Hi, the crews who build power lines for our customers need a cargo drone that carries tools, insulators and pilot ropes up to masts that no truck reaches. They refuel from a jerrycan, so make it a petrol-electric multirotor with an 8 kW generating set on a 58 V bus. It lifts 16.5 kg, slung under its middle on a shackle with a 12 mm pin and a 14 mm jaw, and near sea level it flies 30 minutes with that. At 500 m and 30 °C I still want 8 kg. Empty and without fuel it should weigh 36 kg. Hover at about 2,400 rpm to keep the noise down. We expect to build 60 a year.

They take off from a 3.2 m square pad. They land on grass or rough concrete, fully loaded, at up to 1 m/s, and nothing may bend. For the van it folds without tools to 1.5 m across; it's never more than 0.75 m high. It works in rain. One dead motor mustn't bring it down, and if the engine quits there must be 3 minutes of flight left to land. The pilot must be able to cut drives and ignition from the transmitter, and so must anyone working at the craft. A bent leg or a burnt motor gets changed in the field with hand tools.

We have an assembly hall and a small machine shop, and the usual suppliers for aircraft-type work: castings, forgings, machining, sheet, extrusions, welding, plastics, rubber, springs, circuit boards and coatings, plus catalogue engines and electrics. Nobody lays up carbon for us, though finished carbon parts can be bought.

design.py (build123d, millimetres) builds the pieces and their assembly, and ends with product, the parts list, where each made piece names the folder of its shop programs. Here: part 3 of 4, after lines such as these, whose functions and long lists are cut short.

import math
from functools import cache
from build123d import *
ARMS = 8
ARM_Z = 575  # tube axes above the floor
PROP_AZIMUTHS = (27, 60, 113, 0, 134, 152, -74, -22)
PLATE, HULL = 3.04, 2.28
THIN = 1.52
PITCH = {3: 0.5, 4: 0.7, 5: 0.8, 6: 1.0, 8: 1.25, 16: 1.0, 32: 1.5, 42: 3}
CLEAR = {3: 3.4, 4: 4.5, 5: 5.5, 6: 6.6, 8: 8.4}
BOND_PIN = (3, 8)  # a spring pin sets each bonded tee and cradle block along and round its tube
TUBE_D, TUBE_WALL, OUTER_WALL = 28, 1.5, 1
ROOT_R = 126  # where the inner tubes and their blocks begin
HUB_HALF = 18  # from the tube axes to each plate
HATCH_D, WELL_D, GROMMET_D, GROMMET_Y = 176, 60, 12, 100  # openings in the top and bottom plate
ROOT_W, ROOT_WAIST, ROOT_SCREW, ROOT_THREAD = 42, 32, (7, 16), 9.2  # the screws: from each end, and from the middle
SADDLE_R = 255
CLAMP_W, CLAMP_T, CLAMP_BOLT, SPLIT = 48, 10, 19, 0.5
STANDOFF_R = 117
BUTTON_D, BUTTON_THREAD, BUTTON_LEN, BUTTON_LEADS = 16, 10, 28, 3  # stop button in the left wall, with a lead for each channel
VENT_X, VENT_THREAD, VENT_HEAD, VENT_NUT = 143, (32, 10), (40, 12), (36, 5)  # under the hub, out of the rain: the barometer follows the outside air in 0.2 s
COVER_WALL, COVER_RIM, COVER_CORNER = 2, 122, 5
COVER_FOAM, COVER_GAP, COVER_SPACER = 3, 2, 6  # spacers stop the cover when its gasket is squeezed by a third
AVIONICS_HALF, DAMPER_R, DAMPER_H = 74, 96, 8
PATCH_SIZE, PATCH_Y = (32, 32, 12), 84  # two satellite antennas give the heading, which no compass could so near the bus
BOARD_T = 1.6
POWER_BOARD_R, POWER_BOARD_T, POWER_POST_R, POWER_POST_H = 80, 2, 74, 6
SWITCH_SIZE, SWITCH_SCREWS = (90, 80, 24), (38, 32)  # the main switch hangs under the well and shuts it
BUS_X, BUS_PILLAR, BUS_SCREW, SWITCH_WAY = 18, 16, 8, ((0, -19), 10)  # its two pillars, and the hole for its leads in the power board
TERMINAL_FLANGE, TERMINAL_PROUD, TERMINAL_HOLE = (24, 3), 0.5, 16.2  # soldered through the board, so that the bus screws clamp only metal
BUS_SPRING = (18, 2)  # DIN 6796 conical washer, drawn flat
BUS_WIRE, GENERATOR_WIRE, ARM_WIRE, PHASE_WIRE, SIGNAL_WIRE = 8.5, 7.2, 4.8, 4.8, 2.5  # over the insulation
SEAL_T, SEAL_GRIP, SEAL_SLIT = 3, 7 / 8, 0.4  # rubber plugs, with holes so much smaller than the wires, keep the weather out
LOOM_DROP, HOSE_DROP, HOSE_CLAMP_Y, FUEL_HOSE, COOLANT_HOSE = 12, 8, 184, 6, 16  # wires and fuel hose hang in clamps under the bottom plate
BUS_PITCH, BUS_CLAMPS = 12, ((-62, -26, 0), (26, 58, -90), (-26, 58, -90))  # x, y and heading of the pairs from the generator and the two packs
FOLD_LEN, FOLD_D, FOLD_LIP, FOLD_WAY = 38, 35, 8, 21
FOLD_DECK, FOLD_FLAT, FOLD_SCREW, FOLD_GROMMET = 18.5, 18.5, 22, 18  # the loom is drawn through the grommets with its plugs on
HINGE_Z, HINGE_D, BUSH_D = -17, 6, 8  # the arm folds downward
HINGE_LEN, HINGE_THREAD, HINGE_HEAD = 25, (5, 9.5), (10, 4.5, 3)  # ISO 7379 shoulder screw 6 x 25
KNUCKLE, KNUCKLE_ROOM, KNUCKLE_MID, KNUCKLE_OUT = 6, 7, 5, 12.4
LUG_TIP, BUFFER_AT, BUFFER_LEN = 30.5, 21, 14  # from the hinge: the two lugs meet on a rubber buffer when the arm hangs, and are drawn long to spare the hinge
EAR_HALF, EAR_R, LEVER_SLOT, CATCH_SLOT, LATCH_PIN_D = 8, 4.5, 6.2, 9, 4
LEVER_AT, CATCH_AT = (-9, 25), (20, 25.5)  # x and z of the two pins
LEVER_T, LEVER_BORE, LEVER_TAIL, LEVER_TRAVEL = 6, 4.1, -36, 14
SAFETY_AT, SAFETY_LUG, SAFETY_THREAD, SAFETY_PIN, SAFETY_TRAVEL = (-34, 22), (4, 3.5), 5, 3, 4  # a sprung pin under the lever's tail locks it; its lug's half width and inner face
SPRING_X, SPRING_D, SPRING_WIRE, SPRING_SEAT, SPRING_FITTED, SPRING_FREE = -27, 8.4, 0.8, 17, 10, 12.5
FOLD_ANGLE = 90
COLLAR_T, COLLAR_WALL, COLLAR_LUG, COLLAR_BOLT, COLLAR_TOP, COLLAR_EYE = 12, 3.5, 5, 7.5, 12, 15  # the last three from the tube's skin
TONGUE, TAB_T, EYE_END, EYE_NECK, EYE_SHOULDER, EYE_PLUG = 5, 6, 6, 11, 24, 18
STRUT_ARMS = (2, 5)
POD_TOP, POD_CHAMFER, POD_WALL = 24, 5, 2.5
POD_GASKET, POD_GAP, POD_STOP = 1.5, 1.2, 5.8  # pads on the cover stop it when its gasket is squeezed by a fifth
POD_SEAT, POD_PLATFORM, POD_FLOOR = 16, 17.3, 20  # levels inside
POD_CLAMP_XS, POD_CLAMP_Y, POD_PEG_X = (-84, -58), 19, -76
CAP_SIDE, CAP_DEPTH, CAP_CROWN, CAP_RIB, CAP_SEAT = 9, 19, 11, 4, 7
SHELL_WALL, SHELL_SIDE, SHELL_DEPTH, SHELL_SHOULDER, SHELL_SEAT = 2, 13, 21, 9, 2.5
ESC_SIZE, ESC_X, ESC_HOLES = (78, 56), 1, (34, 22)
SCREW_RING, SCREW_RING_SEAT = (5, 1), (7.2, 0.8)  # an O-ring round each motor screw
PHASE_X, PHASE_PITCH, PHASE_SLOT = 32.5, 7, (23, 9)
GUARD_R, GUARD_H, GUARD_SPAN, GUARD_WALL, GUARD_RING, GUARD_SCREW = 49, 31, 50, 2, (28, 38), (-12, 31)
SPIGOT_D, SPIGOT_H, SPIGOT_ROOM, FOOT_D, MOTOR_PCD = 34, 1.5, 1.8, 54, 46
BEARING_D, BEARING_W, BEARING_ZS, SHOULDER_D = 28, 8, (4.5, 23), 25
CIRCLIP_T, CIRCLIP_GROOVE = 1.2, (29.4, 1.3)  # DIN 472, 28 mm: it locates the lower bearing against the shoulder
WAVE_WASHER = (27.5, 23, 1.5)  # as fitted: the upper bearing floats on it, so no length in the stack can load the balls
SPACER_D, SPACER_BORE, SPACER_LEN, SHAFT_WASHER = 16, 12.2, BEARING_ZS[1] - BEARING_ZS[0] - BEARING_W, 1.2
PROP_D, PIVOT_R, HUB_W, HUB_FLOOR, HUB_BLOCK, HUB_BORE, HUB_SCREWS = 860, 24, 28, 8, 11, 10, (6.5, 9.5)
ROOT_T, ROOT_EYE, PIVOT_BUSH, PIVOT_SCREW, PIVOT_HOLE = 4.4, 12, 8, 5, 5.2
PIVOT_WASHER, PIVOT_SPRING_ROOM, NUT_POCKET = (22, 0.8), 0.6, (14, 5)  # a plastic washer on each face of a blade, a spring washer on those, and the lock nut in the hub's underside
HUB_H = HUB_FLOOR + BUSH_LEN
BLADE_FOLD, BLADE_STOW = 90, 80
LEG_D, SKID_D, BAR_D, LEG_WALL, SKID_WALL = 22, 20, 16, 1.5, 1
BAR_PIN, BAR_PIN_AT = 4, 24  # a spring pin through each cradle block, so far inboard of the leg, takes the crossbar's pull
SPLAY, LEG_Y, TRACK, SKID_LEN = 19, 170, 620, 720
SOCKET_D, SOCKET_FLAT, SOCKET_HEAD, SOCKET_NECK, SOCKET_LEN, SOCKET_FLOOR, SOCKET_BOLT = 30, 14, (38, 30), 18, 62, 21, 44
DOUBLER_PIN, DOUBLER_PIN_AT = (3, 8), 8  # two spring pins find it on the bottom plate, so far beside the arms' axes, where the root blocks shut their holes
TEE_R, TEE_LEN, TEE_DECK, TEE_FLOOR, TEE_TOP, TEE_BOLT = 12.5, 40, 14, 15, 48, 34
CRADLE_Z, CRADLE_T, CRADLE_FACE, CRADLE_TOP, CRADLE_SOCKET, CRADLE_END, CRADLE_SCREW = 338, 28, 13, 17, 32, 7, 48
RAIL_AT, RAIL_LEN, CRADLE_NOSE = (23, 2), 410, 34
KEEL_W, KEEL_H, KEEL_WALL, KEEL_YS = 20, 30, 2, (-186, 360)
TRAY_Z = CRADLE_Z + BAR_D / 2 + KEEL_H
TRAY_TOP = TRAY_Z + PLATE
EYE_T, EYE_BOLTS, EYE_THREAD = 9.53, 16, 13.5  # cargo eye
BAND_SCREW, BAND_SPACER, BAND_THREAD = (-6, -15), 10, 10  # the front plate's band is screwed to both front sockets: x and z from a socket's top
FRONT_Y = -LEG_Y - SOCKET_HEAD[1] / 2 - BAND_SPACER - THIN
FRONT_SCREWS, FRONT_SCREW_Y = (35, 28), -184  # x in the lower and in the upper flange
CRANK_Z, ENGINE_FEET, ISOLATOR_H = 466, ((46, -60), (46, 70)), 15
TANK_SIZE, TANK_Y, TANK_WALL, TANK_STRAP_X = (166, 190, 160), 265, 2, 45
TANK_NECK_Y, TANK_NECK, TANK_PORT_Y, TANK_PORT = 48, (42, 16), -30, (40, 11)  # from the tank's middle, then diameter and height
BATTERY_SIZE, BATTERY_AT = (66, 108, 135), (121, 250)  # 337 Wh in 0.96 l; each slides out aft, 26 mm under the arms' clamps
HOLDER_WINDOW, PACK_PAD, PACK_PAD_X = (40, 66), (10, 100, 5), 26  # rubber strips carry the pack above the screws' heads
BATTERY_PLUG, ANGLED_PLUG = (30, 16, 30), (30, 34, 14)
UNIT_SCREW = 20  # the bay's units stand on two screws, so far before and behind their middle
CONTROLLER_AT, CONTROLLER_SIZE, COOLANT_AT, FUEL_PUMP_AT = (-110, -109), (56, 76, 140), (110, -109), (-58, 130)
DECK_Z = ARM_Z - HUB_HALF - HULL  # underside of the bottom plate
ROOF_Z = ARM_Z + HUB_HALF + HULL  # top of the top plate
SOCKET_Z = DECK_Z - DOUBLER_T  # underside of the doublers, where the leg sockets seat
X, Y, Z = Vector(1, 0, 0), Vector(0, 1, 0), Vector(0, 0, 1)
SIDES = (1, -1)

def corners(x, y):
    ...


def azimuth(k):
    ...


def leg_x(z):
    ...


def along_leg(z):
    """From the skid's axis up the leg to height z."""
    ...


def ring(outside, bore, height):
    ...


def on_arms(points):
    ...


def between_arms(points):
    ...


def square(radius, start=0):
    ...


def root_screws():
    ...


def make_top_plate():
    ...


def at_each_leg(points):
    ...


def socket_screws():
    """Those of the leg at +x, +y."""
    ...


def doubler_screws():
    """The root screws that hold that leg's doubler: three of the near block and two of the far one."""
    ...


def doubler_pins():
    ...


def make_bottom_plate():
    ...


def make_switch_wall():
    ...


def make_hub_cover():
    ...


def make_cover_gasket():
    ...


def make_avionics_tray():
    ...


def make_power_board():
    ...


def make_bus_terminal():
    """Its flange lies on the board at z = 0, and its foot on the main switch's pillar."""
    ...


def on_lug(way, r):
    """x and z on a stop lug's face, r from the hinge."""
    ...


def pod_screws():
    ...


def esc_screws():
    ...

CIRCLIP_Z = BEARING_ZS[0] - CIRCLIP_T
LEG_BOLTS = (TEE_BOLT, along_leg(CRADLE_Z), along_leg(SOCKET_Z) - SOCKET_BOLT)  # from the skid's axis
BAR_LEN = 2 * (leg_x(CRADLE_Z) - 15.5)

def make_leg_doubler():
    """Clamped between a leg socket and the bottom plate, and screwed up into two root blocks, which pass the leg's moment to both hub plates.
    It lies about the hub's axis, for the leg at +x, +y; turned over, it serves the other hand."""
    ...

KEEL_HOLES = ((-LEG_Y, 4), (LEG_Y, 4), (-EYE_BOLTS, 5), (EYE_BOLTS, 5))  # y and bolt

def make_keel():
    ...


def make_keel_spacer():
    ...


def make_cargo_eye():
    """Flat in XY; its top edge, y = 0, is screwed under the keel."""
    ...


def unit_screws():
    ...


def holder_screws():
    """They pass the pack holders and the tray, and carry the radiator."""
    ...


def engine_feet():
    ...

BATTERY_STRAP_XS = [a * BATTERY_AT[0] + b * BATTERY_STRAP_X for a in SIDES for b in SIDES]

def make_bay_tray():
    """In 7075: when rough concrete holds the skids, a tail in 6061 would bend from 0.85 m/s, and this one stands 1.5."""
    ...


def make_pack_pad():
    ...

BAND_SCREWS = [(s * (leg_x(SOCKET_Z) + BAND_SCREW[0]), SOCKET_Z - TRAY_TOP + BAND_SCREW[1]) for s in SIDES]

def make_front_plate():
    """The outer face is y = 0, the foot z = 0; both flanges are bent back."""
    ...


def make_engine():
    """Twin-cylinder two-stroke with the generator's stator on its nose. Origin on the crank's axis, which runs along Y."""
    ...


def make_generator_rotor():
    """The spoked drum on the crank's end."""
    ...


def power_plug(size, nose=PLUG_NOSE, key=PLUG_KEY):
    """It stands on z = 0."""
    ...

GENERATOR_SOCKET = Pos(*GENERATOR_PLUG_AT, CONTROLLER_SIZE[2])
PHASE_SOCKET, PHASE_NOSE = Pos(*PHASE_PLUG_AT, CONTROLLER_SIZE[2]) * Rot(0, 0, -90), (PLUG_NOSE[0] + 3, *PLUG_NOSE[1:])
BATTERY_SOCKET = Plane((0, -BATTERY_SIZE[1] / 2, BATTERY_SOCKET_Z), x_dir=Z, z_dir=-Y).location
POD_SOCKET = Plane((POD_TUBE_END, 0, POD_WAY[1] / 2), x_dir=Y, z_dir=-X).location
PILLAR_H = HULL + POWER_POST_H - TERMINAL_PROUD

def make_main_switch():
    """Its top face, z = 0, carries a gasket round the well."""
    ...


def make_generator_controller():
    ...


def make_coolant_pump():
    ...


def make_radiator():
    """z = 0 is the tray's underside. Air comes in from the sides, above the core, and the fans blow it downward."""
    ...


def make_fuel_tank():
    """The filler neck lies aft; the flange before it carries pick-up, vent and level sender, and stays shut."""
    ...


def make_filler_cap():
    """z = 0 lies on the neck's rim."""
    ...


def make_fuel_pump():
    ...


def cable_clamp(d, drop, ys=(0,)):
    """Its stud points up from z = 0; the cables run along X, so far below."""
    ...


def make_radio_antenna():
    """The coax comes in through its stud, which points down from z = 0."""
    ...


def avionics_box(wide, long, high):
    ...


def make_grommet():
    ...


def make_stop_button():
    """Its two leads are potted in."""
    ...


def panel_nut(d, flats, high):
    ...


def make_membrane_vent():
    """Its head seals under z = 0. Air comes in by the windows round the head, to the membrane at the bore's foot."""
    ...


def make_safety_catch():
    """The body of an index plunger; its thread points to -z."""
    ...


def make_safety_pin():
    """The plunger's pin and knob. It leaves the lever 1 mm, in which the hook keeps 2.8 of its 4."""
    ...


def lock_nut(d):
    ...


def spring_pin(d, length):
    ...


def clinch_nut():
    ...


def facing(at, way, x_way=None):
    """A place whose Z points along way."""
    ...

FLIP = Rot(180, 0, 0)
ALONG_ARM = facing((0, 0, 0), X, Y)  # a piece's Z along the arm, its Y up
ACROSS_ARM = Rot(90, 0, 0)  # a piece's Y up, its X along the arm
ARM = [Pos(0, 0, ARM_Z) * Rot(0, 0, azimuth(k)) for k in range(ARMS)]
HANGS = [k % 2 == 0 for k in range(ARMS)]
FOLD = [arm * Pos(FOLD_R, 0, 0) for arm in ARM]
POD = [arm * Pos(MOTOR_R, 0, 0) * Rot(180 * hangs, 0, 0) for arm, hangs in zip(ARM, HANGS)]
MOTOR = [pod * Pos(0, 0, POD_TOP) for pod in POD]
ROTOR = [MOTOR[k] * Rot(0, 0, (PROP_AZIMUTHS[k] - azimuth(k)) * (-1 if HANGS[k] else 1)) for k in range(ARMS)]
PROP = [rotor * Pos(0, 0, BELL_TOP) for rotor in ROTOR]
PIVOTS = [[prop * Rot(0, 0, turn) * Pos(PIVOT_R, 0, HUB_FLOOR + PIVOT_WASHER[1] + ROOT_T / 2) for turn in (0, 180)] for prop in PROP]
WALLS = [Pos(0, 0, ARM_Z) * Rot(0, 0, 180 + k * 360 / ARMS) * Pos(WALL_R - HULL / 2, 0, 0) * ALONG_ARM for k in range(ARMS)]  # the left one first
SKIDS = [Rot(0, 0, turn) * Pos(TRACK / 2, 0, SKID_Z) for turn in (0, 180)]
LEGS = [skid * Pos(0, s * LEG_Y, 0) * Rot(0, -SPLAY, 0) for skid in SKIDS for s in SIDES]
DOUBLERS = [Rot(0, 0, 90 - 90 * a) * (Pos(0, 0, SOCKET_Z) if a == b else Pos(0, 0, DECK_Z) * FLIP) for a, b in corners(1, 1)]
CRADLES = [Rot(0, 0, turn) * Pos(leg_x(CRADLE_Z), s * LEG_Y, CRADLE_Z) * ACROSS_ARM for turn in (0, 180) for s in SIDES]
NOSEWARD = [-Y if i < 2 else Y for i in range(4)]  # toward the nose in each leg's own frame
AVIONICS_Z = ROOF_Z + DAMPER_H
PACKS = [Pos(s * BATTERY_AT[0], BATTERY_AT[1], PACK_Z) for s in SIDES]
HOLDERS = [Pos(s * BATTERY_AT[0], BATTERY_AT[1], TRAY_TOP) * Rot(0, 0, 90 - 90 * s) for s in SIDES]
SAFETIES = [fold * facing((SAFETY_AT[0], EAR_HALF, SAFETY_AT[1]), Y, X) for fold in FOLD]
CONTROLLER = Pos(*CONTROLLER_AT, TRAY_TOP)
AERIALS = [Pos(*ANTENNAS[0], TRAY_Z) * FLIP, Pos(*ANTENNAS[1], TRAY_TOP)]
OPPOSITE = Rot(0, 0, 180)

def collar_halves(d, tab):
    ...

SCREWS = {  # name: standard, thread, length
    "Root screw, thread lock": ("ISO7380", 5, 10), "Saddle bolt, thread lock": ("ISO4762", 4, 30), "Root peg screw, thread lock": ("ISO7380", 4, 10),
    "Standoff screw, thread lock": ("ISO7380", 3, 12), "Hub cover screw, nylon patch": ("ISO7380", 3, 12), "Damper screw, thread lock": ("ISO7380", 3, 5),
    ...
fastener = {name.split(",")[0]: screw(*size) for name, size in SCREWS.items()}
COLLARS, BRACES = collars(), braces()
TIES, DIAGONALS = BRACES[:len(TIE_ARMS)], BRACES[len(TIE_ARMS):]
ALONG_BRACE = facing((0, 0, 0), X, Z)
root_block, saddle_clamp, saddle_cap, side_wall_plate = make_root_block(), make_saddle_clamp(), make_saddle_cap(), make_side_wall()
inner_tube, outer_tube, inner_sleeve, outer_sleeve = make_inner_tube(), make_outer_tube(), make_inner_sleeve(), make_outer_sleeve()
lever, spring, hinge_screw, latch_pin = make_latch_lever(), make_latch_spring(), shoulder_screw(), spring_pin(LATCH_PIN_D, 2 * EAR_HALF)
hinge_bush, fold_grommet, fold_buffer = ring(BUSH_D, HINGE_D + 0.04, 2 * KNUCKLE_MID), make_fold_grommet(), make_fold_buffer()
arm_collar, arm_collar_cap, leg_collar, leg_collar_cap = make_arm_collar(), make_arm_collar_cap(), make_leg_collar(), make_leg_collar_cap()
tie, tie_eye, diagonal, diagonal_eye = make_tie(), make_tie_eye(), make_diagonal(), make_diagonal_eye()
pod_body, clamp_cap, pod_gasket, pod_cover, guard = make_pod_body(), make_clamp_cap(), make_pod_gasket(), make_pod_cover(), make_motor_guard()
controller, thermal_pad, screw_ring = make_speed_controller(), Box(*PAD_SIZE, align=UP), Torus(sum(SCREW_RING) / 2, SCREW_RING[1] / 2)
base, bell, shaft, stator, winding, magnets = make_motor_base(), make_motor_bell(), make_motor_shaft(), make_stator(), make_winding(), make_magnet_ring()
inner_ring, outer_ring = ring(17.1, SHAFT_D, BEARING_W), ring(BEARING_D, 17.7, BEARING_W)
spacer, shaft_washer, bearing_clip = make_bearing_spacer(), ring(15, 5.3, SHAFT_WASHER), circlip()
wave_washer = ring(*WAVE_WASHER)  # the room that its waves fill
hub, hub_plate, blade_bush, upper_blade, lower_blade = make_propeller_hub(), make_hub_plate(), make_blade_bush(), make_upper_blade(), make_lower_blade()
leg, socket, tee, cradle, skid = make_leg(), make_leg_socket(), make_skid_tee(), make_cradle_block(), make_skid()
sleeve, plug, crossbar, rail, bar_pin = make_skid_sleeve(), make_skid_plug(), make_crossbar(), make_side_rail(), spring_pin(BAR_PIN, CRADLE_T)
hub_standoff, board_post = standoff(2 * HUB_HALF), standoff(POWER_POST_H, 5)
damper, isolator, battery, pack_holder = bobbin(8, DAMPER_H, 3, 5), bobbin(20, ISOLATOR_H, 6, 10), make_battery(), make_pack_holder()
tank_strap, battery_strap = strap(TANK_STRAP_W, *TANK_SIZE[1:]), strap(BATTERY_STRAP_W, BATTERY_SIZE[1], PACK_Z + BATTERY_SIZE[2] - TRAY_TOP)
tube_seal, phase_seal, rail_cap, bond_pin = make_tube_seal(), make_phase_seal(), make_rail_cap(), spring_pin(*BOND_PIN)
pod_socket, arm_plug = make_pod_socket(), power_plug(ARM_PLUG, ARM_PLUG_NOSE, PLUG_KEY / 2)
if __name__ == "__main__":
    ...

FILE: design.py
    clinch, keel_spacer, cover_spacer = clinch_nut(), make_keel_spacer(), ring(COVER_SPACER, 3.2, COVER_GAP)
    wire_clamp, battery_plug = cable_clamp(BUS_WIRE, LOOM_DROP, [s * BUS_PITCH / 2 for s in SIDES]), power_plug(BATTERY_PLUG)
    radio_antenna, patch_antenna, bus_washer = make_radio_antenna(), avionics_box(*PATCH_SIZE), ring(BUS_SPRING[0], CLEAR[BUS_SCREW], BUS_SPRING[1])
    bus_terminal, pack_pad, band_spacer, safety_catch, safety_pin = make_bus_terminal(), make_pack_pad(), ring(8, 4.2, BAND_SPACER), make_safety_catch(), make_safety_pin()
    blade_washer, blade_spring = ring(PIVOT_WASHER[0], PIVOT_BUSH + 0.2, PIVOT_WASHER[1]), ring(16, CLEAR[PIVOT_BUSH], 0.5)
    doubler, doubler_pin, long_screws = make_leg_doubler(), spring_pin(*DOUBLER_PIN), at_each_leg(doubler_screws())
    short_screws = [Pos(*p, DECK_Z) * FLIP for p in on_arms(root_screws()) if all(math.dist(p, q) > 1 for q in long_screws)]
    top_screws = [Pos(*p, ROOF_Z) for p in on_arms(root_screws())]
    front_screws = [Pos(s * x, FRONT_SCREW_Y, z) * turn for x, z, turn in zip(FRONT_SCREWS, (TRAY_TOP, DECK_Z), (FLIP, Location())) for s in SIDES]
    band_screws = [facing((x, FRONT_Y, TRAY_TOP + z), -Y) for x, z in BAND_SCREWS]
    leg_bolts = [place * facing(Z * s, way) for place, way in zip(LEGS, NOSEWARD) for s in LEG_BOLTS[::2]]
    cradle_bolts = [facing(place.position, Y * math.copysign(1, place.position.Y)) for place in CRADLES]
    board_z = ARM_Z - HUB_HALF + POWER_POST_H
    board_top, tank_top = board_z + POWER_BOARD_T, TRAY_TOP + TANK_SIZE[2]
    lug_x, lug_z = on_lug(-1, BUFFER_AT)
    on_inner_lug = facing((lug_x, 0, lug_z), (1, 0, -1), (1, 0, 1))

    assembly = Compound(children=[
        Pos(0, 0, DECK_Z) * make_bottom_plate(),  # Bottom plate-1
        Pos(0, 0, ROOF_Z - HULL) * make_top_plate(),  # Top plate-1
        WALLS[0] * make_switch_wall(),  # Switch wall-1
        *[place * side_wall_plate for place in WALLS[1:]],  # Side wall
        WALLS[0] * Pos(0, 0, HULL) * make_stop_button(),  # Stop button-1
        WALLS[0] * panel_nut(BUTTON_D, 19, 3),  # Button nut-1
        Pos(VENT_X, 0, DECK_Z) * make_membrane_vent(),  # Membrane vent-1
        Pos(VENT_X, 0, DECK_Z + HULL) * Rot(180, 0, 90) * panel_nut(VENT_THREAD[0], *VENT_NUT),  # Vent nut-1
        *[arm * root_block for arm in ARM],  # Root block
        *[arm * Pos(SADDLE_R, 0, 0) * ALONG_ARM * saddle_clamp for arm in ARM],  # Saddle clamp
        *[arm * Pos(SADDLE_R, 0, 0) * ALONG_ARM * OPPOSITE * saddle_cap for arm in ARM],  # Saddle cap
        *[place * fastener["Root screw"] for place in short_screws + top_screws],  # Root screw, thread lock
        *[place * doubler for place in DOUBLERS],  # Leg doubler
        *[Pos(x, y, SOCKET_Z) * doubler_pin for x, y in at_each_leg(doubler_pins())],  # Doubler pin
        *[Pos(x, y, SOCKET_Z) * FLIP * fastener["Doubler screw"] for x, y in long_screws],  # Doubler screw, thread lock
        *[arm * Pos(SADDLE_R, s * CLAMP_BOLT, ROOF_Z - ARM_Z) * fastener["Saddle bolt"] for arm in ARM for s in SIDES],  # Saddle bolt, thread lock
        *[arm * facing((ROOT_R + ROOT_SCREW[0], -ROOT_W / 2, 0), -Y) * fastener["Root peg screw"] for arm in ARM],  # Root peg screw, thread lock
        *[Pos(x, y, ARM_Z - HUB_HALF) * hub_standoff for x, y in between_arms([(STANDOFF_R, 0)])],  # Hub standoff
        *[Pos(x, y, DECK_Z) * FLIP * fastener["Standoff screw"] for x, y in between_arms([(STANDOFF_R, 0)])],  # Standoff screw, thread lock
        Pos(0, 0, ROOF_Z) * make_cover_gasket(),  # Cover gasket-1
        *[Pos(x, y, ROOF_Z) * cover_spacer for x, y in between_arms([(STANDOFF_R, 0)])],  # Cover spacer
        Pos(0, 0, ROOF_Z + COVER_GAP) * make_hub_cover(),  # Hub cover-1
        *[Pos(x, y, ROOF_Z + COVER_GAP + COVER_WALL) * fastener["Hub cover screw"] for x, y in between_arms([(STANDOFF_R, 0)])],  # Hub cover screw, nylon patch
        Pos(0, GROMMET_Y, DECK_Z) * make_grommet(),  # Grommet-1
        Pos(0, 0, DECK_Z) * make_main_switch(),  # Main switch-1
        *[Pos(x, y, DECK_Z + HULL) * fastener["Switch screw"] for x, y in corners(*SWITCH_SCREWS)],  # Switch screw, thread lock
        *[Pos(x, y, DECK_Z) * Rot(0, 0, heading) * wire_clamp for x, y, heading in BUS_CLAMPS],  # Wire clamp
        Pos(0, HOSE_CLAMP_Y, DECK_Z) * Rot(0, 0, 90) * cable_clamp(FUEL_HOSE, HOSE_DROP),  # Hose clamp-1
        *[Pos(x, y, ARM_Z - HUB_HALF) * board_post for x, y in square(POWER_POST_R, 45)],  # Board post
        Pos(0, 0, board_z) * make_power_board(),  # Power board-1
        *[Pos(x, y, board_top) * fastener["Power board screw"] for x, y in square(POWER_POST_R, 45)],  # Power board screw, thread lock
        *[Pos(s * BUS_X, 0, board_top) * bus_terminal for s in SIDES],  # Bus terminal
        *[Pos(s * BUS_X, 0, board_top + TERMINAL_FLANGE[1]) * bus_washer for s in SIDES],  # Bus washer
        *[Pos(s * BUS_X, 0, board_top + TERMINAL_FLANGE[1] + BUS_SPRING[1]) * fastener["Bus screw"] for s in SIDES],  # Bus screw, thread lock
        *[Pos(x, y, ROOF_Z) * damper for x, y in square(DAMPER_R, 45)],  # Damper
        Pos(0, 0, AVIONICS_Z) * make_avionics_tray(),  # Avionics tray-1
        *[Pos(x, y, AVIONICS_Z + THIN) * fastener["Damper screw"] for x, y in square(DAMPER_R, 45)],  # Damper screw, thread lock
        Pos(0, 0, AVIONICS_Z + THIN) * avionics_box(44, 68, 20),  # Autopilot-1
        Pos(43, 0, AVIONICS_Z + THIN) * avionics_box(38, 50, 16),  # Satellite receiver-1
        Pos(-43, 0, AVIONICS_Z + THIN) * avionics_box(32, 56, 13),  # Radio-1
        *[Pos(0, s * PATCH_Y, AVIONICS_Z + THIN) * patch_antenna for s in SIDES],  # Satellite antenna

        *[arm * Pos(ROOT_R, 0, 0) * ALONG_ARM * inner_tube for arm in ARM],  # Inner tube
        *[arm * Pos(ROOT_R, 0, 0) * ALONG_ARM * tube_seal for arm in ARM],  # Tube seal
        *[fold * inner_sleeve for fold in FOLD],  # Inner sleeve
        *[fold * outer_sleeve for fold in FOLD],  # Outer sleeve
        *[fold * Pos(FOLD_LIP, 0, 0) * ALONG_ARM * outer_tube for fold in FOLD],  # Outer tube
        *[fold * facing((s * FOLD_SCREW, FOLD_FLAT, 0), Y) * fastener["Sleeve screw"] for fold in FOLD for s in (-1, 1)],  # Sleeve screw, thread lock
        *[fold * facing((0, -KNUCKLE_MID, HINGE_Z), Y) * hinge_bush for fold in FOLD],  # Hinge bush
        *[fold * facing((0, 0, 0), s * X) * fold_grommet for fold in FOLD for s in (-1, 1)],  # Fold grommet
        *[fold * facing((0, -KNUCKLE_OUT, HINGE_Z), -Y) * hinge_screw for fold in FOLD],  # Hinge screw
        *[fold * facing((0, HINGE_LEN - KNUCKLE_OUT, HINGE_Z), Y) * lock_nut(HINGE_THREAD[0]) for fold in FOLD],  # Hinge nut
        *[fold * on_inner_lug * fold_buffer for fold in FOLD],  # Fold buffer
        *[fold * facing((x, -EAR_HALF, z), Y) * latch_pin for fold in FOLD for x, z in (LEVER_AT, CATCH_AT)],  # Latch pin
        *[fold * Pos(LEVER_AT[0], 0, LEVER_AT[1]) * ACROSS_ARM * lever for fold in FOLD],  # Latch lever
        *[fold * Pos(SPRING_X, 0, SPRING_SEAT) * spring for fold in FOLD],  # Latch spring
        *[place * safety_catch for place in SAFETIES],  # Safety catch
        *[place * safety_pin for place in SAFETIES],  # Safety pin
        *[place * arm_collar for place in collar_halves(TUBE_D, True)],  # Arm collar
        *[place * arm_collar_cap for place in collar_halves(TUBE_D, False)],  # Arm collar cap
        *[place * leg_collar for place in collar_halves(LEG_D, True)],  # Leg collar
        *[place * leg_collar_cap for place in collar_halves(LEG_D, False)],  # Leg collar cap
        *[place * Rot(0, 0, turn) * facing((d / 2 + COLLAR_BOLT, SPLIT + COLLAR_LUG, 0), Y) * fastener["Collar screw"] for place, d, _ in COLLARS for turn in (0, 180)],  # Collar screw, thread lock
        *[ends[0] * Pos(EYE_SHOULDER, 0, 0) * ALONG_BRACE * tie for ends in TIES],  # Tie
        *[end * ALONG_BRACE * tie_eye for ends in TIES for end in ends],  # Tie eye
        *[ends[0] * Pos(EYE_SHOULDER, 0, 0) * ALONG_BRACE * diagonal for ends in DIAGONALS],  # Diagonal
        *[end * ALONG_BRACE * diagonal_eye for ends in DIAGONALS for end in ends],  # Diagonal eye
        *[end * Pos(0, 0, TONGUE / 2) * fastener["Brace screw"] for ends in BRACES for end in ends],  # Brace screw, thread lock

        *[pod * pod_body for pod in POD],  # Pod body
        *[pod * clamp_cap for pod in POD],  # Clamp cap
        *[pod * pod_socket for pod in POD],  # Pod socket
        *[pod * POD_SOCKET * arm_plug for pod in POD],  # Arm plug
        *[pod * Pos(PHASE_X, 0, POD_TOP - SEAL_T) * phase_seal for pod in POD],  # Phase seal
        *[pod * Pos(x, s * POD_CLAMP_Y, -CAP_SEAT) * FLIP * fastener["Pod clamp screw"] for pod in POD for x in POD_CLAMP_XS for s in SIDES],  # Pod clamp screw, thread lock
        *[pod * Pos(POD_PEG_X, 0, -CAP_DEPTH) * FLIP * fastener["Pod peg screw"] for pod in POD],  # Pod peg screw, thread lock
        *[pod * Pos(0, 0, POD_SEAT) * thermal_pad for pod in POD],  # Thermal pad
        *[pod * Pos(ESC_X, 0, POD_SEAT) * FLIP * controller for pod in POD],  # Speed controller
        *[pod * Pos(x, y, POD_SEAT - BOARD_T) * FLIP * fastener["Controller screw"] for pod in POD for x, y in esc_screws()],  # Controller screw, thread lock
        *[pod * Pos(0, 0, -POD_GASKET) * pod_gasket for pod in POD],  # Pod gasket
        *[pod * Pos(0, 0, -POD_GAP) * pod_cover for pod in POD],  # Pod cover
        *[pod * Pos(x, y, -POD_GAP - SHELL_SEAT) * FLIP * fastener["Pod cover screw"] for pod in POD for x, y in pod_screws()],  # Pod cover screw, thread lock
        *[motor * guard for motor in MOTOR],  # Motor guard
        *[motor * Pos(GUARD_SCREW[0], s * GUARD_SCREW[1], GUARD_WALL) * fastener["Guard screw"] for motor in MOTOR for s in SIDES],  # Guard screw, thread lock
        *[motor * base for motor in MOTOR],  # Motor base
        *[motor * Pos(x, y, -SCREW_RING_SEAT[1] / 2) * screw_ring for motor in MOTOR for x, y in square(MOTOR_PCD / 2, 45)],  # Screw seal
        *[pod * Pos(x, y, POD_FLOOR) * FLIP * fastener["Motor screw"] for pod in POD for x, y in square(MOTOR_PCD / 2, 45)],  # Motor screw, thread lock
        *[motor * stator for motor in MOTOR],  # Stator
        *[motor * winding for motor in MOTOR],  # Stator winding
        *[motor * Pos(0, 0, z) * outer_ring for motor in MOTOR for z in BEARING_ZS],  # Bearing outer ring
        *[motor * Pos(0, 0, CIRCLIP_Z) * bearing_clip for motor in MOTOR],  # Bearing circlip
        *[motor * Pos(0, 0, BEARING_ZS[1] - WAVE_WASHER[2]) * wave_washer for motor in MOTOR],  # Wave washer
        *[rotor * Pos(0, 0, z) * inner_ring for rotor in ROTOR for z in BEARING_ZS],  # Bearing inner ring
        *[rotor * shaft for rotor in ROTOR],  # Motor shaft
        *[rotor * bell for rotor in ROTOR],  # Motor bell
        *[rotor * magnets for rotor in ROTOR],  # Magnet ring
        *[rotor * Pos(0, 0, BEARING_ZS[0] + BEARING_W) * spacer for rotor in ROTOR],  # Bearing spacer
        *[rotor * Pos(0, 0, BEARING_ZS[0]) * FLIP * shaft_washer for rotor in ROTOR],  # Shaft washer
        *[rotor * Pos(0, 0, BEARING_ZS[0] - SHAFT_WASHER) * FLIP * fastener["Shaft screw"] for rotor in ROTOR],  # Shaft screw, thread lock
        *[prop * hub for prop in PROP],  # Propeller hub
        *[prop * Pos(0, 0, HUB_H) * hub_plate for prop in PROP],  # Hub plate
        *[prop * Pos(x, y, HUB_H + PLATE) * fastener["Hub screw"] for prop in PROP for x, y in corners(*HUB_SCREWS)],  # Hub screw, thread lock
        *[prop * Pos(s * PIVOT_R, 0, HUB_H + PLATE) * fastener["Blade screw"] for prop in PROP for s in SIDES],  # Blade screw
        *[prop * Pos(s * PIVOT_R, 0, NUT_POCKET[1]) * FLIP * lock_nut(PIVOT_SCREW) for prop in PROP for s in SIDES],  # Blade nut
        *[prop * Pos(s * PIVOT_R, 0, HUB_FLOOR) * blade_bush for prop in PROP for s in SIDES],  # Blade bush
        *[pivot * Rot(turn, 0, 0) * Pos(0, 0, ROOT_T / 2) * blade_washer for pair in PIVOTS for pivot in pair for turn in (180, 0)],  # Blade washer
        *[pivot * Pos(0, 0, ROOT_T / 2 + PIVOT_WASHER[1]) * blade_spring for pair in PIVOTS for pivot in pair],  # Blade spring washer
        *[pivot * upper_blade for pair in PIVOTS[1::2] for pivot in pair],  # Upper blade
        *[pivot * FLIP * lower_blade for pair in PIVOTS[::2] for pivot in pair],  # Lower blade

        *[place * Rot(0, -SPLAY, 0) * facing(Y * -SKID_LEN / 2, Y, Z) * skid for place in SKIDS],  # Skid
        *[place * facing(Y * s * SKID_LEN / 2, Y * -s) * sleeve for place in SKIDS for s in SIDES],  # Skid sleeve
        *[place * facing(Y * s * SKID_LEN / 2, Y * s) * plug for place in SKIDS for s in SIDES],  # Skid plug
        *[place * tee for place in LEGS],  # Skid tee
        *[place * Pos(0, 0, TEE_FLOOR - BOND_PIN[1]) * bond_pin for place in LEGS],  # Tee pin
        *[place * Pos(0, 0, TEE_FLOOR) * leg for place in LEGS],  # Leg
        *[place * Pos(0, 0, along_leg(SOCKET_Z)) * socket for place in LEGS],  # Leg socket
        *[Pos(x, y, DECK_Z + HULL) * fastener["Socket screw"] for x, y in at_each_leg(socket_screws())],  # Socket screw, thread lock
        *[place * Pos(0, 0, SOCKET_FLAT) * fastener["Leg bolt"] for place in leg_bolts],  # Leg bolt
        *[place * FLIP * Pos(0, 0, SOCKET_FLAT) * lock_nut(4) for place in leg_bolts],  # Leg nut
        *[place * cradle for place in CRADLES],  # Cradle block
        *[place * facing((CRADLE_NOSE, RAIL_AT[1], 0), -X) * bond_pin for place in CRADLES],  # Rail pin
        *[place * Pos(0, 0, CRADLE_T / 2) * fastener["Cradle bolt"] for place in cradle_bolts],  # Cradle bolt
        *[place * FLIP * Pos(0, 0, CRADLE_T / 2) * lock_nut(5) for place in cradle_bolts],  # Cradle nut
        *[Pos(-BAR_LEN / 2, s * LEG_Y, CRADLE_Z) * ALONG_ARM * crossbar for s in SIDES],  # Crossbar
        *[place * Pos(-BAR_PIN_AT, 0, -CRADLE_T / 2) * bar_pin for place in CRADLES],  # Crossbar pin
        *[facing((s * (leg_x(CRADLE_Z) + RAIL_AT[0]), -RAIL_LEN / 2, CRADLE_Z + RAIL_AT[1]), Y, s * X) * rail for s in SIDES],  # Side rail
        *[facing((s * (leg_x(CRADLE_Z) + RAIL_AT[0]), e * RAIL_LEN / 2, CRADLE_Z + RAIL_AT[1]), Y * e) * rail_cap for s in SIDES for e in SIDES],  # Rail cap
        Pos(0, 0, TRAY_Z - KEEL_H / 2) * make_keel(),  # Keel-1
        *[Pos(0, y, TRAY_Z - KEEL_H + KEEL_WALL) * keel_spacer for y, _ in KEEL_HOLES],  # Keel spacer
        Pos(0, 0, TRAY_Z) * make_bay_tray(),  # Bay tray-1
        *[Pos(0, s * LEG_Y, TRAY_TOP) * fastener["Keel bolt"] for s in SIDES],  # Keel bolt, thread lock
        *[Pos(x, y, TRAY_TOP) * fastener["Tray screw"] for x, y in corners(leg_x(CRADLE_Z) - CRADLE_SCREW, LEG_Y)],  # Tray screw, thread lock
        Pos(-EYE_T / 2, 0, TRAY_Z - KEEL_H) * ALONG_ARM * make_cargo_eye(),  # Cargo eye-1
        *[Pos(0, s * EYE_BOLTS, TRAY_TOP) * fastener["Cargo screw"] for s in SIDES],  # Cargo screw, thread lock
        Pos(0, FRONT_Y, TRAY_TOP) * make_front_plate(),  # Front plate-1
        *[place * Pos(0, 0, -THIN) * FLIP * clinch for place in front_screws],  # Clinch nut
        *[place * Pos(0, 0, sheet) * fastener["Front screw"] for place, sheet in zip(front_screws, (PLATE, PLATE, HULL, HULL))],  # Front screw, thread lock
        *[place * Pos(0, 0, -THIN) * FLIP * band_spacer for place in band_screws],  # Band spacer
        *[place * fastener["Band screw"] for place in band_screws],  # Band screw, thread lock
        Pos(0, 0, CRANK_Z) * make_engine(),  # Engine-1
        Pos(0, 0, CRANK_Z) * make_generator_rotor(),  # Generator rotor-1
        *[Pos(x, y, TRAY_TOP + ISOLATOR_H) * FLIP * isolator for x, y in engine_feet()],  # Isolator
        *[Pos(x, y, TRAY_Z) * FLIP * fastener["Isolator screw"] for x, y in engine_feet()],  # Isolator screw, thread lock
        CONTROLLER * make_generator_controller(),  # Generator controller-1
        CONTROLLER * GENERATOR_SOCKET * power_plug(ANGLED_PLUG),  # Generator plug-1
        CONTROLLER * PHASE_SOCKET * power_plug(ANGLED_PLUG, PHASE_NOSE),  # Phase plug-1
        Pos(*COOLANT_AT, TRAY_TOP) * make_coolant_pump(),  # Coolant pump-1
        Pos(*FUEL_PUMP_AT, TRAY_TOP) * make_fuel_pump(),  # Fuel pump-1
        Pos(0, 0, TRAY_Z) * make_radiator(),  # Radiator-1
        *[Pos(x, y, TRAY_TOP + THIN) * fastener["Radiator screw"] for x, y in holder_screws()],  # Radiator screw, thread lock
        *[place * radio_antenna for place in AERIALS],  # Radio antenna
        *[place * FLIP * Pos(0, 0, PLATE) * lock_nut(6) for place in AERIALS],  # Antenna nut
        *[Pos(x, y, TRAY_Z) * FLIP * fastener["Unit screw"] for x, y in unit_screws()],  # Unit screw, thread lock
        Pos(0, TANK_Y, TRAY_TOP) * make_fuel_tank(),  # Fuel tank-1
        Pos(0, TANK_Y + TANK_NECK_Y, tank_top + TANK_NECK[1]) * make_filler_cap(),  # Filler cap-1
        *[Pos(s * TANK_STRAP_X, TANK_Y, TRAY_TOP) * tank_strap for s in SIDES],  # Tank strap
        *[place * pack_holder for place in HOLDERS],  # Pack holder
        *[place * Pos(s * PACK_PAD_X, 0, THIN) * pack_pad for place in HOLDERS for s in SIDES],  # Pack pad
        *[pack * battery for pack in PACKS],  # Battery
        *[pack * BATTERY_SOCKET * battery_plug for pack in PACKS],  # Battery plug
        *[Pos(x, BATTERY_AT[1], TRAY_TOP) * battery_strap for x in BATTERY_STRAP_XS],  # Battery strap
    ])

    # ============================================================ the product
    FULL_NAME = {name.split(",")[0]: name for name in SCREWS}

    def of(name, k, each=1):
        """The copies of a piece that belong to the k-th set."""
        return [f"{FULL_NAME.get(name, name)}-{k * each + i + 1}" for i in range(each)]

    def one(name, k=0):
        return of(name, k)[0]

    def every(name, count):
        return of(name, 0, count)

    def point(place, x=0, y=0, z=0):
        return [round(v, 3) for v in (place * Pos(x, y, z)).position]

    def way(place, x=0, y=0, z=0):
        return [round(v, 6) for v in (place * Pos(x, y, z)).position - place.position]

    def put(copies, direction=Z, travel=60):
        return {"put": copies, "from": [round(v, 6) for v in Vector(direction).normalized()], "travel": travel}

    def made(name, material, finish, **more):
        return name, {"folder": name.lower().replace(" ", "_"), "material": material, "finish": finish, **more}

    def bought(name, what, finish, **more):
        return name, {"bought": what, "finish": finish, **more}

    def thread(d, start, end, male=False):
        return {"male": male, "d": d, "pitch": PITCH[d], "from": list(start), "to": list(end)}

    def bobbin_threads(high, d, stud):
        return [thread(d, (0, 0, 0), (0, 0, -stud), True), thread(d, (0, 0, high), (0, 0, high * 0.4))]

    AL, HARD_AL, SHEET, NYLON = "aluminium 6061-T6", "aluminium 7075-T6", "aluminium 5052-H32", "PA6-GF30"
    BLACK, PLASTIC, RUBBER, STEEL = "#1b1b1d anodised", "#1e1e20 plastic", "black rubber", "stainless steel"
    PLATED = "#232326 zinc steel"  # black zinc-nickel
    ENGINE = "petrol motor with starter-generator, 150 cm3 water-cooled twin with crank and coolant sensors and shielded silencers, 8 kW 58 V"
    FRAMELESS = "frameless outrunner motor 8020, 36 slots 42 poles, 80 rpm/V, 58 V 2100 W, sensorless"
    PLUNGER = "index plunger M5 with knob, 3 mm pin, 4 mm stroke, sprung out with 4 to 9 N"
    UNIT_THREADS = [thread(4, (0, s * UNIT_SCREW, 0), (0, s * UNIT_SCREW, 10)) for s in SIDES]
    FOOT_Z = TRAY_TOP + ISOLATOR_H - CRANK_Z
    pieces = dict([
        *[made(name, AL, BLACK) for name in ("Top plate", "Switch wall", "Side wall", "Tie", "Diagonal", "Side rail", "Keel")],
        *[made(name, SHEET, BLACK) for name in ("Avionics tray", "Front plate", "Pack holder")],
        *[made(name, AL, BLACK) for name in ("Root block", "Saddle clamp", "Saddle cap", "Arm collar", "Arm collar cap", "Leg collar", "Leg collar cap", "Tie eye", "Diagonal eye", "Pod body", "Clamp cap",
                                              "Motor base", "Motor bell", "Skid plug", "Skid tee", "Leg socket", "Cradle block", "Cargo eye")],
        *[made(name, HARD_AL, BLACK) for name in ("Bottom plate", "Bay tray", "Leg doubler", "Inner tube", "Outer tube", "Inner sleeve", "Outer sleeve", "Latch lever", "Propeller hub", "Hub plate", "Leg", "Skid", "Crossbar")],
        *[made(name, NYLON, PLASTIC) for name in ("Pod cover", "Motor guard")],
        *[bought(name, f"carbon composite folding propeller blade 34 x 14, {hand}, sold in balanced pairs", "#3a3a3d plastic", grams=58)
          for name, hand in (("Upper blade", "anticlockwise"), ("Lower blade", "clockwise"))],
        *[made(name, "rubber EPDM", RUBBER) for name in ("Fold grommet", "Fold buffer", "Pod gasket", "Tube seal", "Phase seal", "Skid sleeve", "Pack pad")],
        *[made(name, "FR4", "green plastic") for name in ("Power board", "Speed controller")],
        made("Hub cover", "ASA", "#2c2c2f plastic"), made("Latch spring", "stainless steel 304", STEEL),
        *[made(name, "stainless steel 303", STEEL) for name in ("Motor shaft", "Blade bush")],
        made("Bus terminal", "brass C360", "tin"), made("Bearing spacer", AL, "aluminium"), made("Keel spacer", AL, "aluminium"), made("Cover gasket", "foam", RUBBER),  # closed-cell EPDM
        *[bought(name, f"{standard} M{d}x{length}", STEEL if name in ("Cradle bolt", "Bus screw, thread lock") else PLATED) for name, (standard, d, length) in SCREWS.items()],
        *[bought(name, f"ISO10511 M{d}", PLATED) for name, d in (("Leg nut", 4), ("Cradle nut", 5), ("Hinge nut", HINGE_THREAD[0]), ("Blade nut", PIVOT_SCREW), ("Antenna nut", 6))],
        bought("Hinge screw", f"shoulder screw ISO 7379, {HINGE_D} x {HINGE_LEN}, M{HINGE_THREAD[0]}, 12.9", PLATED, material="alloy steel 42CrMo4", grams=9.5,
               threads=[thread(HINGE_THREAD[0], (0, 0, -HINGE_LEN), (0, 0, -HINGE_LEN - HINGE_THREAD[1]), True)]),
        bought("Bus washer", f"conical spring washer DIN 6796, {BUS_SCREW}, which keeps 10 kN on the joint", STEEL, material="stainless spring steel 301", grams=3.1),
        bought("Blade spring washer", f"DIN137 M{PIVOT_BUSH}", STEEL),
        bought("Blade washer", f"acetal thrust washer {PIVOT_BUSH} x {PIVOT_WASHER[0]} x {PIVOT_WASHER[1]}", PLASTIC, material="acetal (POM)", grams=0.4),
        bought("Safety catch", PLUNGER, PLATED, grams=2, threads=[thread(SAFETY_THREAD, (0, 0, 0), (0, 0, SAFETY_LUG[1] - EAR_HALF), True)]), bought("Safety pin", PLUNGER, PLATED, grams=3),
        bought("Membrane vent", "screw-in membrane vent M32 x 1.5 with seal, IP67, oil-repellent, 16 l/min at 12 mbar", PLASTIC, material="PC", grams=14,
               threads=[thread(VENT_THREAD[0], (0, 0, 0), (0, 0, VENT_THREAD[1]), True)]),
        bought("Vent nut", "lock nut M32 x 1.5", PLASTIC, material="PA6", grams=3, threads=[thread(VENT_THREAD[0], (0, 0, 0), (0, 0, -VENT_NUT[1]))]),
        bought("Band spacer", f"round spacer 8 x 4.2 x {BAND_SPACER}", BLACK, material=AL, grams=1),
        bought("Clinch nut", "CLINCH M4", STEEL), bought("Screw seal", f"ORING {SCREW_RING[0]}x{SCREW_RING[1]}", RUBBER),
        bought("Cover spacer", "round spacer 6 x 3.2 x 2", "aluminium", material=AL, grams=0.1),
        bought("Stop button", "latching emergency stop button 16 mm, two normally closed, positively opening contacts, 36 V 2 A, IP67", "red plastic", grams=18,
               threads=[thread(BUTTON_D, (0, 0, 0), (0, 0, -BUTTON_THREAD), True)]),
        bought("Button nut", "panel nut M16 x 1", STEEL, material="brass C360", grams=2.8, threads=[thread(BUTTON_D, (0, 0, 0), (0, 0, -3))]),
        bought("Latch pin", f"coiled spring pin ISO 8750, {LATCH_PIN_D} x {2 * EAR_HALF}", STEEL, material="stainless steel 420", grams=1),  # 4.2 to 4.4 across before it is driven in
        *[bought(name, f"coiled spring pin ISO 8750, {BOND_PIN[0]} x {BOND_PIN[1]}", STEEL, material="stainless steel 420", grams=0.3) for name in ("Tee pin", "Rail pin")],
        bought("Crossbar pin", f"coiled spring pin ISO 8750, {BAR_PIN} x {CRADLE_T}, blackened", "blackened steel", material="stainless steel 420", grams=1.7),
        bought("Doubler pin", f"coiled spring pin ISO 8750, {DOUBLER_PIN[0]} x {DOUBLER_PIN[1]}", STEEL, material="stainless steel 420", grams=0.3),
        bought("Bearing inner ring", "BEARING 6001", STEEL), bought("Bearing outer ring", "BEARING 6001", STEEL),
        bought("Bearing circlip", f"internal circlip DIN 472, {BEARING_D} x {CIRCLIP_T}", STEEL, material="stainless spring steel 301", grams=1.8, flexible=True),
        bought("Wave washer", f"wave spring washer for a {BEARING_D} mm bearing, 3 free, 60 N at {WAVE_WASHER[2]}", STEEL, material="stainless spring steel 301", grams=0.5),
        bought("Hinge bush", "wrapped bronze bush 6 x 8 x 10", "bronze", material="phosphor bronze", grams=2),
        bought("Shaft washer", "ISO 7093 large washer 5.3 x 15 x 1.2", STEEL, material="stainless steel 304", grams=1.5),
        bought("Stator", FRAMELESS, "steel", grams=290), bought("Stator winding", FRAMELESS, "copper", grams=110), bought("Magnet ring", FRAMELESS, "#1b1b1d paint", grams=150),
        bought("Thermal pad", "self-adhesive thermal pad 20 x 50 x 1.5, 6 W/mK", "grey rubber", material="silicone", grams=4.5),
        bought("Hub standoff", "hexagon standoff M3 x 36, female-female", "aluminium", material=AL, grams=2, threads=[thread(3, (0, 0, 0), (0, 0, 2 * HUB_HALF))]),
        bought("Board post", "hexagon standoff M3 x 6, male-female", STEEL, material="stainless steel 303", grams=1.2,
               threads=[thread(3, (0, 0, 0), (0, 0, -5), True), thread(3, (0, 0, POWER_POST_H), (0, 0, 0.6))]),
        bought("Damper", "vibration mount 8 x 8, M3 male-female", RUBBER, grams=2, threads=bobbin_threads(DAMPER_H, 3, 5)),
        bought("Isolator", "vibration mount 20 x 15, M6 male-female", RUBBER, grams=16, threads=bobbin_threads(ISOLATOR_H, 6, 10)),
        bought("Rail cap", "nylon end plug for 16 x 1 tube", PLASTIC, material="PA6", grams=1),
        bought("Grommet", f"slit sealing grommet for a {GROMMET_D} mm hole, two ways", RUBBER, material="rubber EPDM", grams=1),
        *[bought(name, f"stand-off cable clamp for {d} mm, M3 stud", PLASTIC, material="PA6", grams=2, threads=[thread(3, (0, 0, 0), (0, 0, 4), True)])
          for name, d in (("Wire clamp", f"2 x {BUS_WIRE}"), ("Hose clamp", FUEL_HOSE))],
        bought("Autopilot", "autopilot with inertial sensors, barometer, CAN and two supply inputs, 5 V 3 W", "#d9661f plastic", grams=75),
        bought("Satellite receiver", "RTK satellite receiver with dual-antenna heading, 5 V 1 W", PLASTIC, grams=30),
        bought("Satellite antenna", "active satellite patch antenna 32 x 32", PLASTIC, grams=20),
        bought("Radio", "control and telemetry radio 2.4 GHz with two antenna ports and two latching stop relays, which keep their state without power and also obey a hand-held stop with a guarded key, 12 V 4 W", PLASTIC, grams=45),
        bought("Radio antenna", "screw-mount dipole antenna 2.4 GHz", PLASTIC, grams=12, threads=[thread(6, (0, 0, 0), (0, 0, -12), True)]),
        bought("Main switch", "solid-state main switch 60 V 400 A, IP67, three inputs with precharge and current sensors, two thermistor inputs, fused standby output, CAN, "
               "two closed stop loops that latch it off until reset, and ignition cut", BLACK, grams=280,
               threads=[*[thread(4, (x, y, 0), (x, y, -10)) for x, y in corners(*SWITCH_SCREWS)],
                        *[thread(BUS_SCREW, (s * BUS_X, 0, PILLAR_H), (s * BUS_X, 0, PILLAR_H - 2 * BUS_SCREW)) for s in SIDES]]),
        bought("Pod socket", "keyed sealed socket, 2 x 60 A and 3 signal contacts", "#f0c419 plastic", grams=4),
        bought("Arm plug", "keyed latching plug, 2 x 60 A and 3 signal contacts", "#f0c419 plastic", grams=5),
        bought("Engine", ENGINE, "#232325 paint", grams=6600, threads=[thread(6, (x, y, FOOT_Z), (x, y, FOOT_Z + 12)) for x, y in engine_feet()]),
        bought("Generator rotor", ENGINE, "#39393c paint", grams=1400),
        bought("Generator controller", "water-cooled rectifier and starter controller 58 V 8 kW with current limit, 12 V 15 A output, CAN and ignition cut", BLACK, grams=1050, threads=UNIT_THREADS),
        bought("Coolant pump", "coolant pump 12 V 18 W with expansion vessel and ports for a branch", PLASTIC, grams=520, threads=UNIT_THREADS),
        bought("Fuel pump", "fuel pump 12 V 10 W with filter and regulator", PLASTIC, grams=170, threads=UNIT_THREADS),
        bought("Radiator", "radiator 290 x 220 x 40 with two guarded 140 mm fans 12 V 110 W", BLACK, grams=2300, threads=[thread(4, (x, y, 0), (x, y, -10)) for x, y in holder_screws()]),
        bought("Battery", "lithium battery pack 14S 51.8 V 6.5 Ah 25C with protection, fuse, thermistor and keyed socket", PLASTIC, grams=2050),
        *[bought(name, f"keyed shrouded latching plug, {kind}", "red plastic", grams=30) for name, kind in (
            ("Battery plug", "2 x 180 A with signal contacts, anti-spark"), ("Generator plug", "angled, 2 x 180 A"), ("Phase plug", "angled, 3 x 150 A"))],
        bought("Fuel tank", "translucent petrol tank 4.5 l with pick-up, roll-over vent and level sensor", "#55554f plastic", material="HDPE", grams=420,
               threads=[thread(TANK_NECK[0], (0, TANK_NECK_Y, TANK_SIZE[2] + TANK_NECK[1]), (0, TANK_NECK_Y, TANK_SIZE[2]), True)]),
        bought("Filler cap", f"screw cap {TANK_NECK[0]} mm with NBR seal", PLASTIC, material="HDPE", grams=14, threads=[thread(TANK_NECK[0], (0, 0, 2 - TANK_NECK[1]), (0, 0, 0))]),
        bought("Tank strap", "hook-and-loop strap 25 x 800", "black fabric", material="fabric", grams=18),
        bought("Battery strap", "hook-and-loop strap 16 x 600", "black fabric", material="fabric", grams=8)])

    bodies, joints, joins, stops, drives, springs, cables, aside, arms_on, pods_on, show_run, show_stow, show_latch, show_fold = {"frame": []}, [], [], [], [], [], [], [], [], [], {}, {}, {}, {}

    for k in range(ARMS):
        arm, latch, safety, rotor, fold = f"outer arm {k + 1}", f"latch {k + 1}", f"safety {k + 1}", f"rotor {k + 1}", f"fold {k + 1}"
        blades, blade_names = of("Lower blade" if HANGS[k] else "Upper blade", k // 2, 2), [f"blade {k + 1}{c}" for c in "ab"]
        out, across, up = Vector(way(ARM[k], x=1)), Vector(way(ARM[k], y=1)), Vector(way(POD[k], z=1))
        lever_pin, catch_pin = of("Latch pin", k, 2)
        inner_screw, outer_screw = of("Sleeve screw", k, 2)
        outer_rings, inner_rings, washers = of("Bearing outer ring", k, 2), of("Bearing inner ring", k, 2), of("Blade washer", k, 4)
        inner_grommet, outer_grommet = of("Fold grommet", k, 2)
        bodies[arm] = [catch_pin, outer_screw, outer_grommet, *outer_rings] + [copy for name, each in (
            ("Outer sleeve", 1), ("Outer tube", 1), ("Hinge screw", 1), ("Hinge nut", 1), ("Pod body", 1), ("Clamp cap", 1), ("Pod clamp screw", 4), ("Pod peg screw", 1), ("Thermal pad", 1),
            ("Speed controller", 1), ("Controller screw", 4), ("Pod gasket", 1), ("Pod cover", 1), ("Pod cover screw", 4), ("Motor guard", 1), ("Guard screw", 2),
            ("Pod socket", 1), ("Arm plug", 1), ("Phase seal", 1), ("Motor base", 1), ("Bearing circlip", 1), ("Wave washer", 1),
            ("Motor screw", 4), ("Screw seal", 4), ("Stator", 1), ("Stator winding", 1)) for copy in of(name, k, each)]
        bodies[latch], bodies[safety] = of("Latch lever", k), of("Safety pin", k)
        bodies[rotor] = inner_rings + washers + [copy for name, each in (
            ("Motor shaft", 1), ("Motor bell", 1), ("Magnet ring", 1), ("Bearing spacer", 1), ("Shaft washer", 1), ("Shaft screw", 1), ("Propeller hub", 1), ("Hub plate", 1),
            ("Hub screw", 4), ("Blade screw", 2), ("Blade nut", 2), ("Blade bush", 2), ("Blade spring washer", 2)) for copy in of(name, k, each)]
        # To stow an arm the hub is turned across it and both blades are swung back along the tube.
        hub_turn = (azimuth(k) + 90 - PROP_AZIMUTHS[k]) % 360
        stowed = {rotor: hub_turn, blade_names[0]: BLADE_STOW, blade_names[1]: -BLADE_STOW}
        joints += [
            {"name": fold, "type": "hinge", "on": "frame", "moves": arm, "at": point(FOLD[k], z=HINGE_Z), "axis": list(across), "range": [0, FOLD_ANGLE],
             "after": {safety: SAFETY_TRAVEL, latch: LEVER_TRAVEL, **stowed}, "holds_by": [one("Latch lever", k), catch_pin]},
            {"name": latch, "type": "hinge", "on": "frame", "moves": latch, "at": point(FOLD[k], LEVER_AT[0], 0, LEVER_AT[1]), "axis": list(-across), "range": [0, LEVER_TRAVEL],
             "after": {safety: SAFETY_TRAVEL}},
            {"name": safety, "type": "slide", "on": "frame", "moves": safety, "at": point(SAFETIES[k]), "axis": list(across), "range": [0, SAFETY_TRAVEL]},
            {"name": rotor, "type": "hinge", "on": arm, "moves": rotor, "at": point(MOTOR[k]), "axis": [0, 0, 1]}]
        for name, copy, pivot, washer in zip(blade_names, blades, PIVOTS[k], washers[1::2]):
            bodies[name] = [copy]
            joints.append({"name": name, "type": "hinge", "on": rotor, "moves": name, "at": point(pivot), "axis": [0, 0, 1], "range": [-BLADE_FOLD, BLADE_FOLD], "holds_by": [washer, copy]})
        stops += [{"joint": joint, "at": angle, "between": pair} for joint, angle, pair in (
            (fold, 0, [one("Inner sleeve", k), one("Outer sleeve", k)]), (fold, FOLD_ANGLE, [one("Fold buffer", k), one("Outer sleeve", k)]),
            (latch, 0, [one("Latch lever", k), catch_pin]), (latch, LEVER_TRAVEL, [one("Latch lever", k), one("Inner sleeve", k)]))]
        springs.append({"copy": one("Latch spring", k), "from": ["frame", point(FOLD[k], SPRING_X, 0, SPRING_SEAT)], "to": [latch, point(FOLD[k], SPRING_X, 0, SPRING_SEAT + SPRING_FITTED)]})
        drives.append({"joint": rotor, "by": [one("Stator", k), one("Magnet ring", k)], "rated": 3.5, "peak": 6.5, "speed": 19200})
        joins += [[one(a, k), one(b, k), how] for a, b, how in (
            ("Inner tube", "Root block", "glue"), ("Inner tube", "Saddle cap", "clamp"),  # the saddle's upper half grips the tube too
            ("Inner tube", "Inner sleeve", "glue"), ("Outer tube", "Outer sleeve", "glue"), ("Hinge bush", "Inner sleeve", "press"), ("Fold buffer", "Inner sleeve", "glue"),
            ("Outer tube", "Pod body", "clamp"), ("Outer tube", "Clamp cap", "clamp"), ("Thermal pad", "Pod body", "glue"),  # the pad is self-adhesive
            ("Tube seal", "Inner tube", "glue"), ("Pod socket", "Pod body", "glue"), ("Phase seal", "Pod body", "glue"),
            ("Arm plug", "Pod socket", "press"),  # sprung contacts and a latch
            ("Stator", "Motor base", "glue"), ("Magnet ring", "Motor bell", "glue"), ("Motor shaft", "Motor bell", "press"))]
        joins += [[lever_pin, one("Inner sleeve", k), "press"], [catch_pin, one("Outer sleeve", k), "press"], [inner_grommet, one("Inner sleeve", k), "glue"], [outer_grommet, one("Outer sleeve", k), "glue"]]
        joins.append([outer_rings[0], one("Motor base", k), "glue"])  # retaining compound, which lets go with heat; the upper ring slides
        joins += [[copy, one("Motor shaft", k), "press"] for copy in inner_rings]

        aside += [
            {"group": f"arm {k + 1}", "steps": [
                {"put": of("Inner sleeve", k)}, put(of("Hinge bush", k), across, 30), put(of("Fold buffer", k), out - Z, 10), put(of("Outer sleeve", k), out, 30),
                put(of("Hinge screw", k), -across, 40), put(of("Hinge nut", k), across, 15),
                put([catch_pin], across, 30), put(of("Latch spring", k), Z, 20), put(of("Latch lever", k), Z, 20), put([lever_pin], across, 30),
                put(of("Safety catch", k) + of("Safety pin", k), across, 15),
                put([inner_grommet], -out, 45), put([outer_grommet], out, 45), put(of("Inner tube", k), -out, 40), put(of("Outer tube", k), out, 40),
                put([inner_screw, outer_screw], across, 15), put(of("Root block", k), -out, 55), put(of("Root peg screw", k), -across, 15)]},
            {"group": f"bell {k + 1}", "steps": [{"put": of("Motor bell", k)}, put(of("Motor shaft", k), up, 45), put(of("Magnet ring", k), -up, 40)]},
            {"group": f"motor {k + 1}", "steps": [
                {"put": of("Motor base", k)}, put([outer_rings[0], inner_rings[0]], -up, 20), put(of("Bearing circlip", k), -up, 10),
                put(of("Bearing spacer", k) + of("Wave washer", k), up, 25), put([outer_rings[1], inner_rings[1]], up, 15),
                put(of("Stator", k) + of("Stator winding", k), up, 30), put([f"@bell {k + 1}"], up, 35),
                put(of("Shaft washer", k), -up, 10), put(of("Shaft screw", k), -up, 20)]},
            {"group": f"pod {k + 1}", "steps": [
                {"put": of("Pod body", k)}, put(of("Pod socket", k), -up, 15), put(of("Phase seal", k), up, 10), put(of("Motor guard", k), up, 10), put(of("Guard screw", k, 2), up, 40),
                put(of("Screw seal", k, 4), up, 10), put([f"@motor {k + 1}"], up, 40), put(of("Motor screw", k, 4), -up, 40), put(of("Thermal pad", k), -up, 25), put(of("Speed controller", k), -up, 25), put(of("Controller screw", k, 4), -up, 30),
                put(of("Pod gasket", k), -up, 10), put(of("Pod cover", k), -up, 10), put(of("Pod cover screw", k, 4), -up, 35),
                put(of("Arm plug", k), -out, 50)]},  # drawn out of the tube on the loom's slack, and fed back as the pod slides on
            {"group": f"propeller {k + 1}", "steps": [
                {"put": of("Propeller hub", k)}, put(of("Blade bush", k, 2), up, 15), put(washers[::2], up, 15), put(blades, up, 30), put(washers[1::2], up, 15), put(of("Blade spring washer", k, 2), up, 15),
                put(of("Hub plate", k), up, 10), put(of("Blade screw", k, 2), up, 25), put(of("Blade nut", k, 2), -up, 15)]}]
        arms_on += [put([f"@arm {k + 1}"], Z, 60), put(of("Tube seal", k), -out, 10)]
        pods_on += [put([f"@pod {k + 1}"], out, 50), put(of("Clamp cap", k), -up, 25), put(of("Pod clamp screw", k, 4) + of("Pod peg screw", k), -up, 35),
                    put([f"@propeller {k + 1}"], up, 15), put(of("Hub screw", k, 4), up, 30)]
        show_run[rotor] = -1080 if HANGS[k] else 1080
        show_stow.update({**stowed, rotor: show_run[rotor] + hub_turn, safety: SAFETY_TRAVEL})
        show_latch[latch], show_fold[fold] = LEVER_TRAVEL, FOLD_ANGLE
    bodies["crank"] = ["Generator rotor-1"]
    joints.append({"name": "crank", "type": "hinge", "on": "frame", "moves": "crank", "at": [0, -120, CRANK_Z], "axis": [0, 1, 0]})
    drives.append({"joint": "crank", "by": ["Engine-1", "Generator rotor-1"], "rated": 12, "peak": 12, "speed": 45000})  # the engine turns the generator, which is its motor only to start it

    # Collars and braces go on once the arms and legs stand.
    bracing, used = [], {}
    gripped = every("Inner tube", ARMS) + [one("Inner tube", k) for k in STRUT_ARMS] + ["Leg-1", "Leg-4"]
    for i, ((place, d, tabs), host) in enumerate(zip(COLLARS, gripped)):
        for s, tab in zip(SIDES, tabs):
            name = ("Arm collar" if d == TUBE_D else "Leg collar") + ("" if tab else " cap")
            used[name] = used.get(name, 0) + 1
            joins += [[f"{name}-{used[name]}", host, "clamp"]] * (s > 0)  # both halves grip the tube; one is listed, the other is screwed to it
            bracing.append(put([f"{name}-{used[name]}"], way(place, y=s), 20))
        bracing += [put([copy], way(place, y=s), 20) for s, copy in zip(SIDES, of("Collar screw", i, 2))]
    for i, ends in enumerate(BRACES):
        name, n = ("Tie", i) if i < len(TIES) else ("Diagonal", i - len(TIES))
        eyes, line = of(f"{name} eye", n, 2), Vector(way(ends[0], x=1))
        joins += [[eye, one(name, n), "glue"] for eye in eyes]
        aside.append({"group": f"brace {i + 1}", "steps": [{"put": of(name, n)}, put(eyes[:1], -line, 25), put(eyes[1:], line, 25)]})
        slide = ends[0].position + ends[1].position - 2 * ARM_Z * Z if name == "Tie" else Vector(way(ends[0], z=1)) + Vector(way(ends[1], z=1))
        bracing += [put([f"@brace {i + 1}"], slide, 20)] + [put([copy], way(end, z=1), 20) for copy, end in zip(of("Brace screw", i, 2), ends)]

    # The cradle is built first; each pair of legs, with its skid, is pushed up through it. No leg is bonded.
    legs_in = []
    for i, place in enumerate(SKIDS):
        ahead, up = Vector(way(place, y=1)), Vector(way(LEGS[2 * i], z=1))
        steps = [{"put": of("Skid", i)}]
        legs_in.append(put([f"@leg pair {i + 1}"], -up, 260))
        for j, s in enumerate(SIDES):
            n = 2 * i + j
            outward = Y * math.copysign(1, CRADLES[n].position.Y)
            steps += [put(of("Skid tee", n), ahead * s, 220), put(of("Tee pin", n), up, 45), put(of("Skid sleeve", n), ahead * s, 160), put(of("Skid plug", n), ahead * s, 20), put(of("Leg", n), up, 40)]
            legs_in += [put(of("Cradle bolt", n), outward, 45), put(of("Cradle nut", n), -outward, 12),
                        put(of("Leg socket", n), up, 50), put(of("Leg bolt", n, 2), -Y, 40), put(of("Leg nut", n, 2), Y, 10)]
            joins += [[one(a, n), one(b, i), "glue"] for a, b in (
                ("Skid tee", "Skid"), ("Skid sleeve", "Skid"), ("Skid plug", "Skid"), ("Cradle block", "Side rail"))]
            joins.append([one("Cradle block", n), "Crossbar-1" if outward.Y > 0 else "Crossbar-2", "glue"])
            joins += [[one("Tee pin", n), one("Skid tee", n), "press"], *[[one(pin, n), one("Cradle block", n), "press"] for pin in ("Rail pin", "Crossbar pin")]]
        aside += [{"group": f"leg pair {i + 1}", "steps": steps},
                  {"group": f"cradle side {i + 1}", "steps": [{"put": of("Side rail", i)}, *[put([copy], ahead * s, 55) for copy, s in zip(of("Cradle block", i, 2), SIDES)],
                                                              put(of("Rail pin", i, 2), way(place, x=1), 12), *[put([copy], Y * s, 15) for copy, s in zip(of("Rail cap", i, 2), SIDES)]]}]
        joins += [[copy, one("Side rail", i), "glue"] for copy in of("Rail cap", i, 2)]
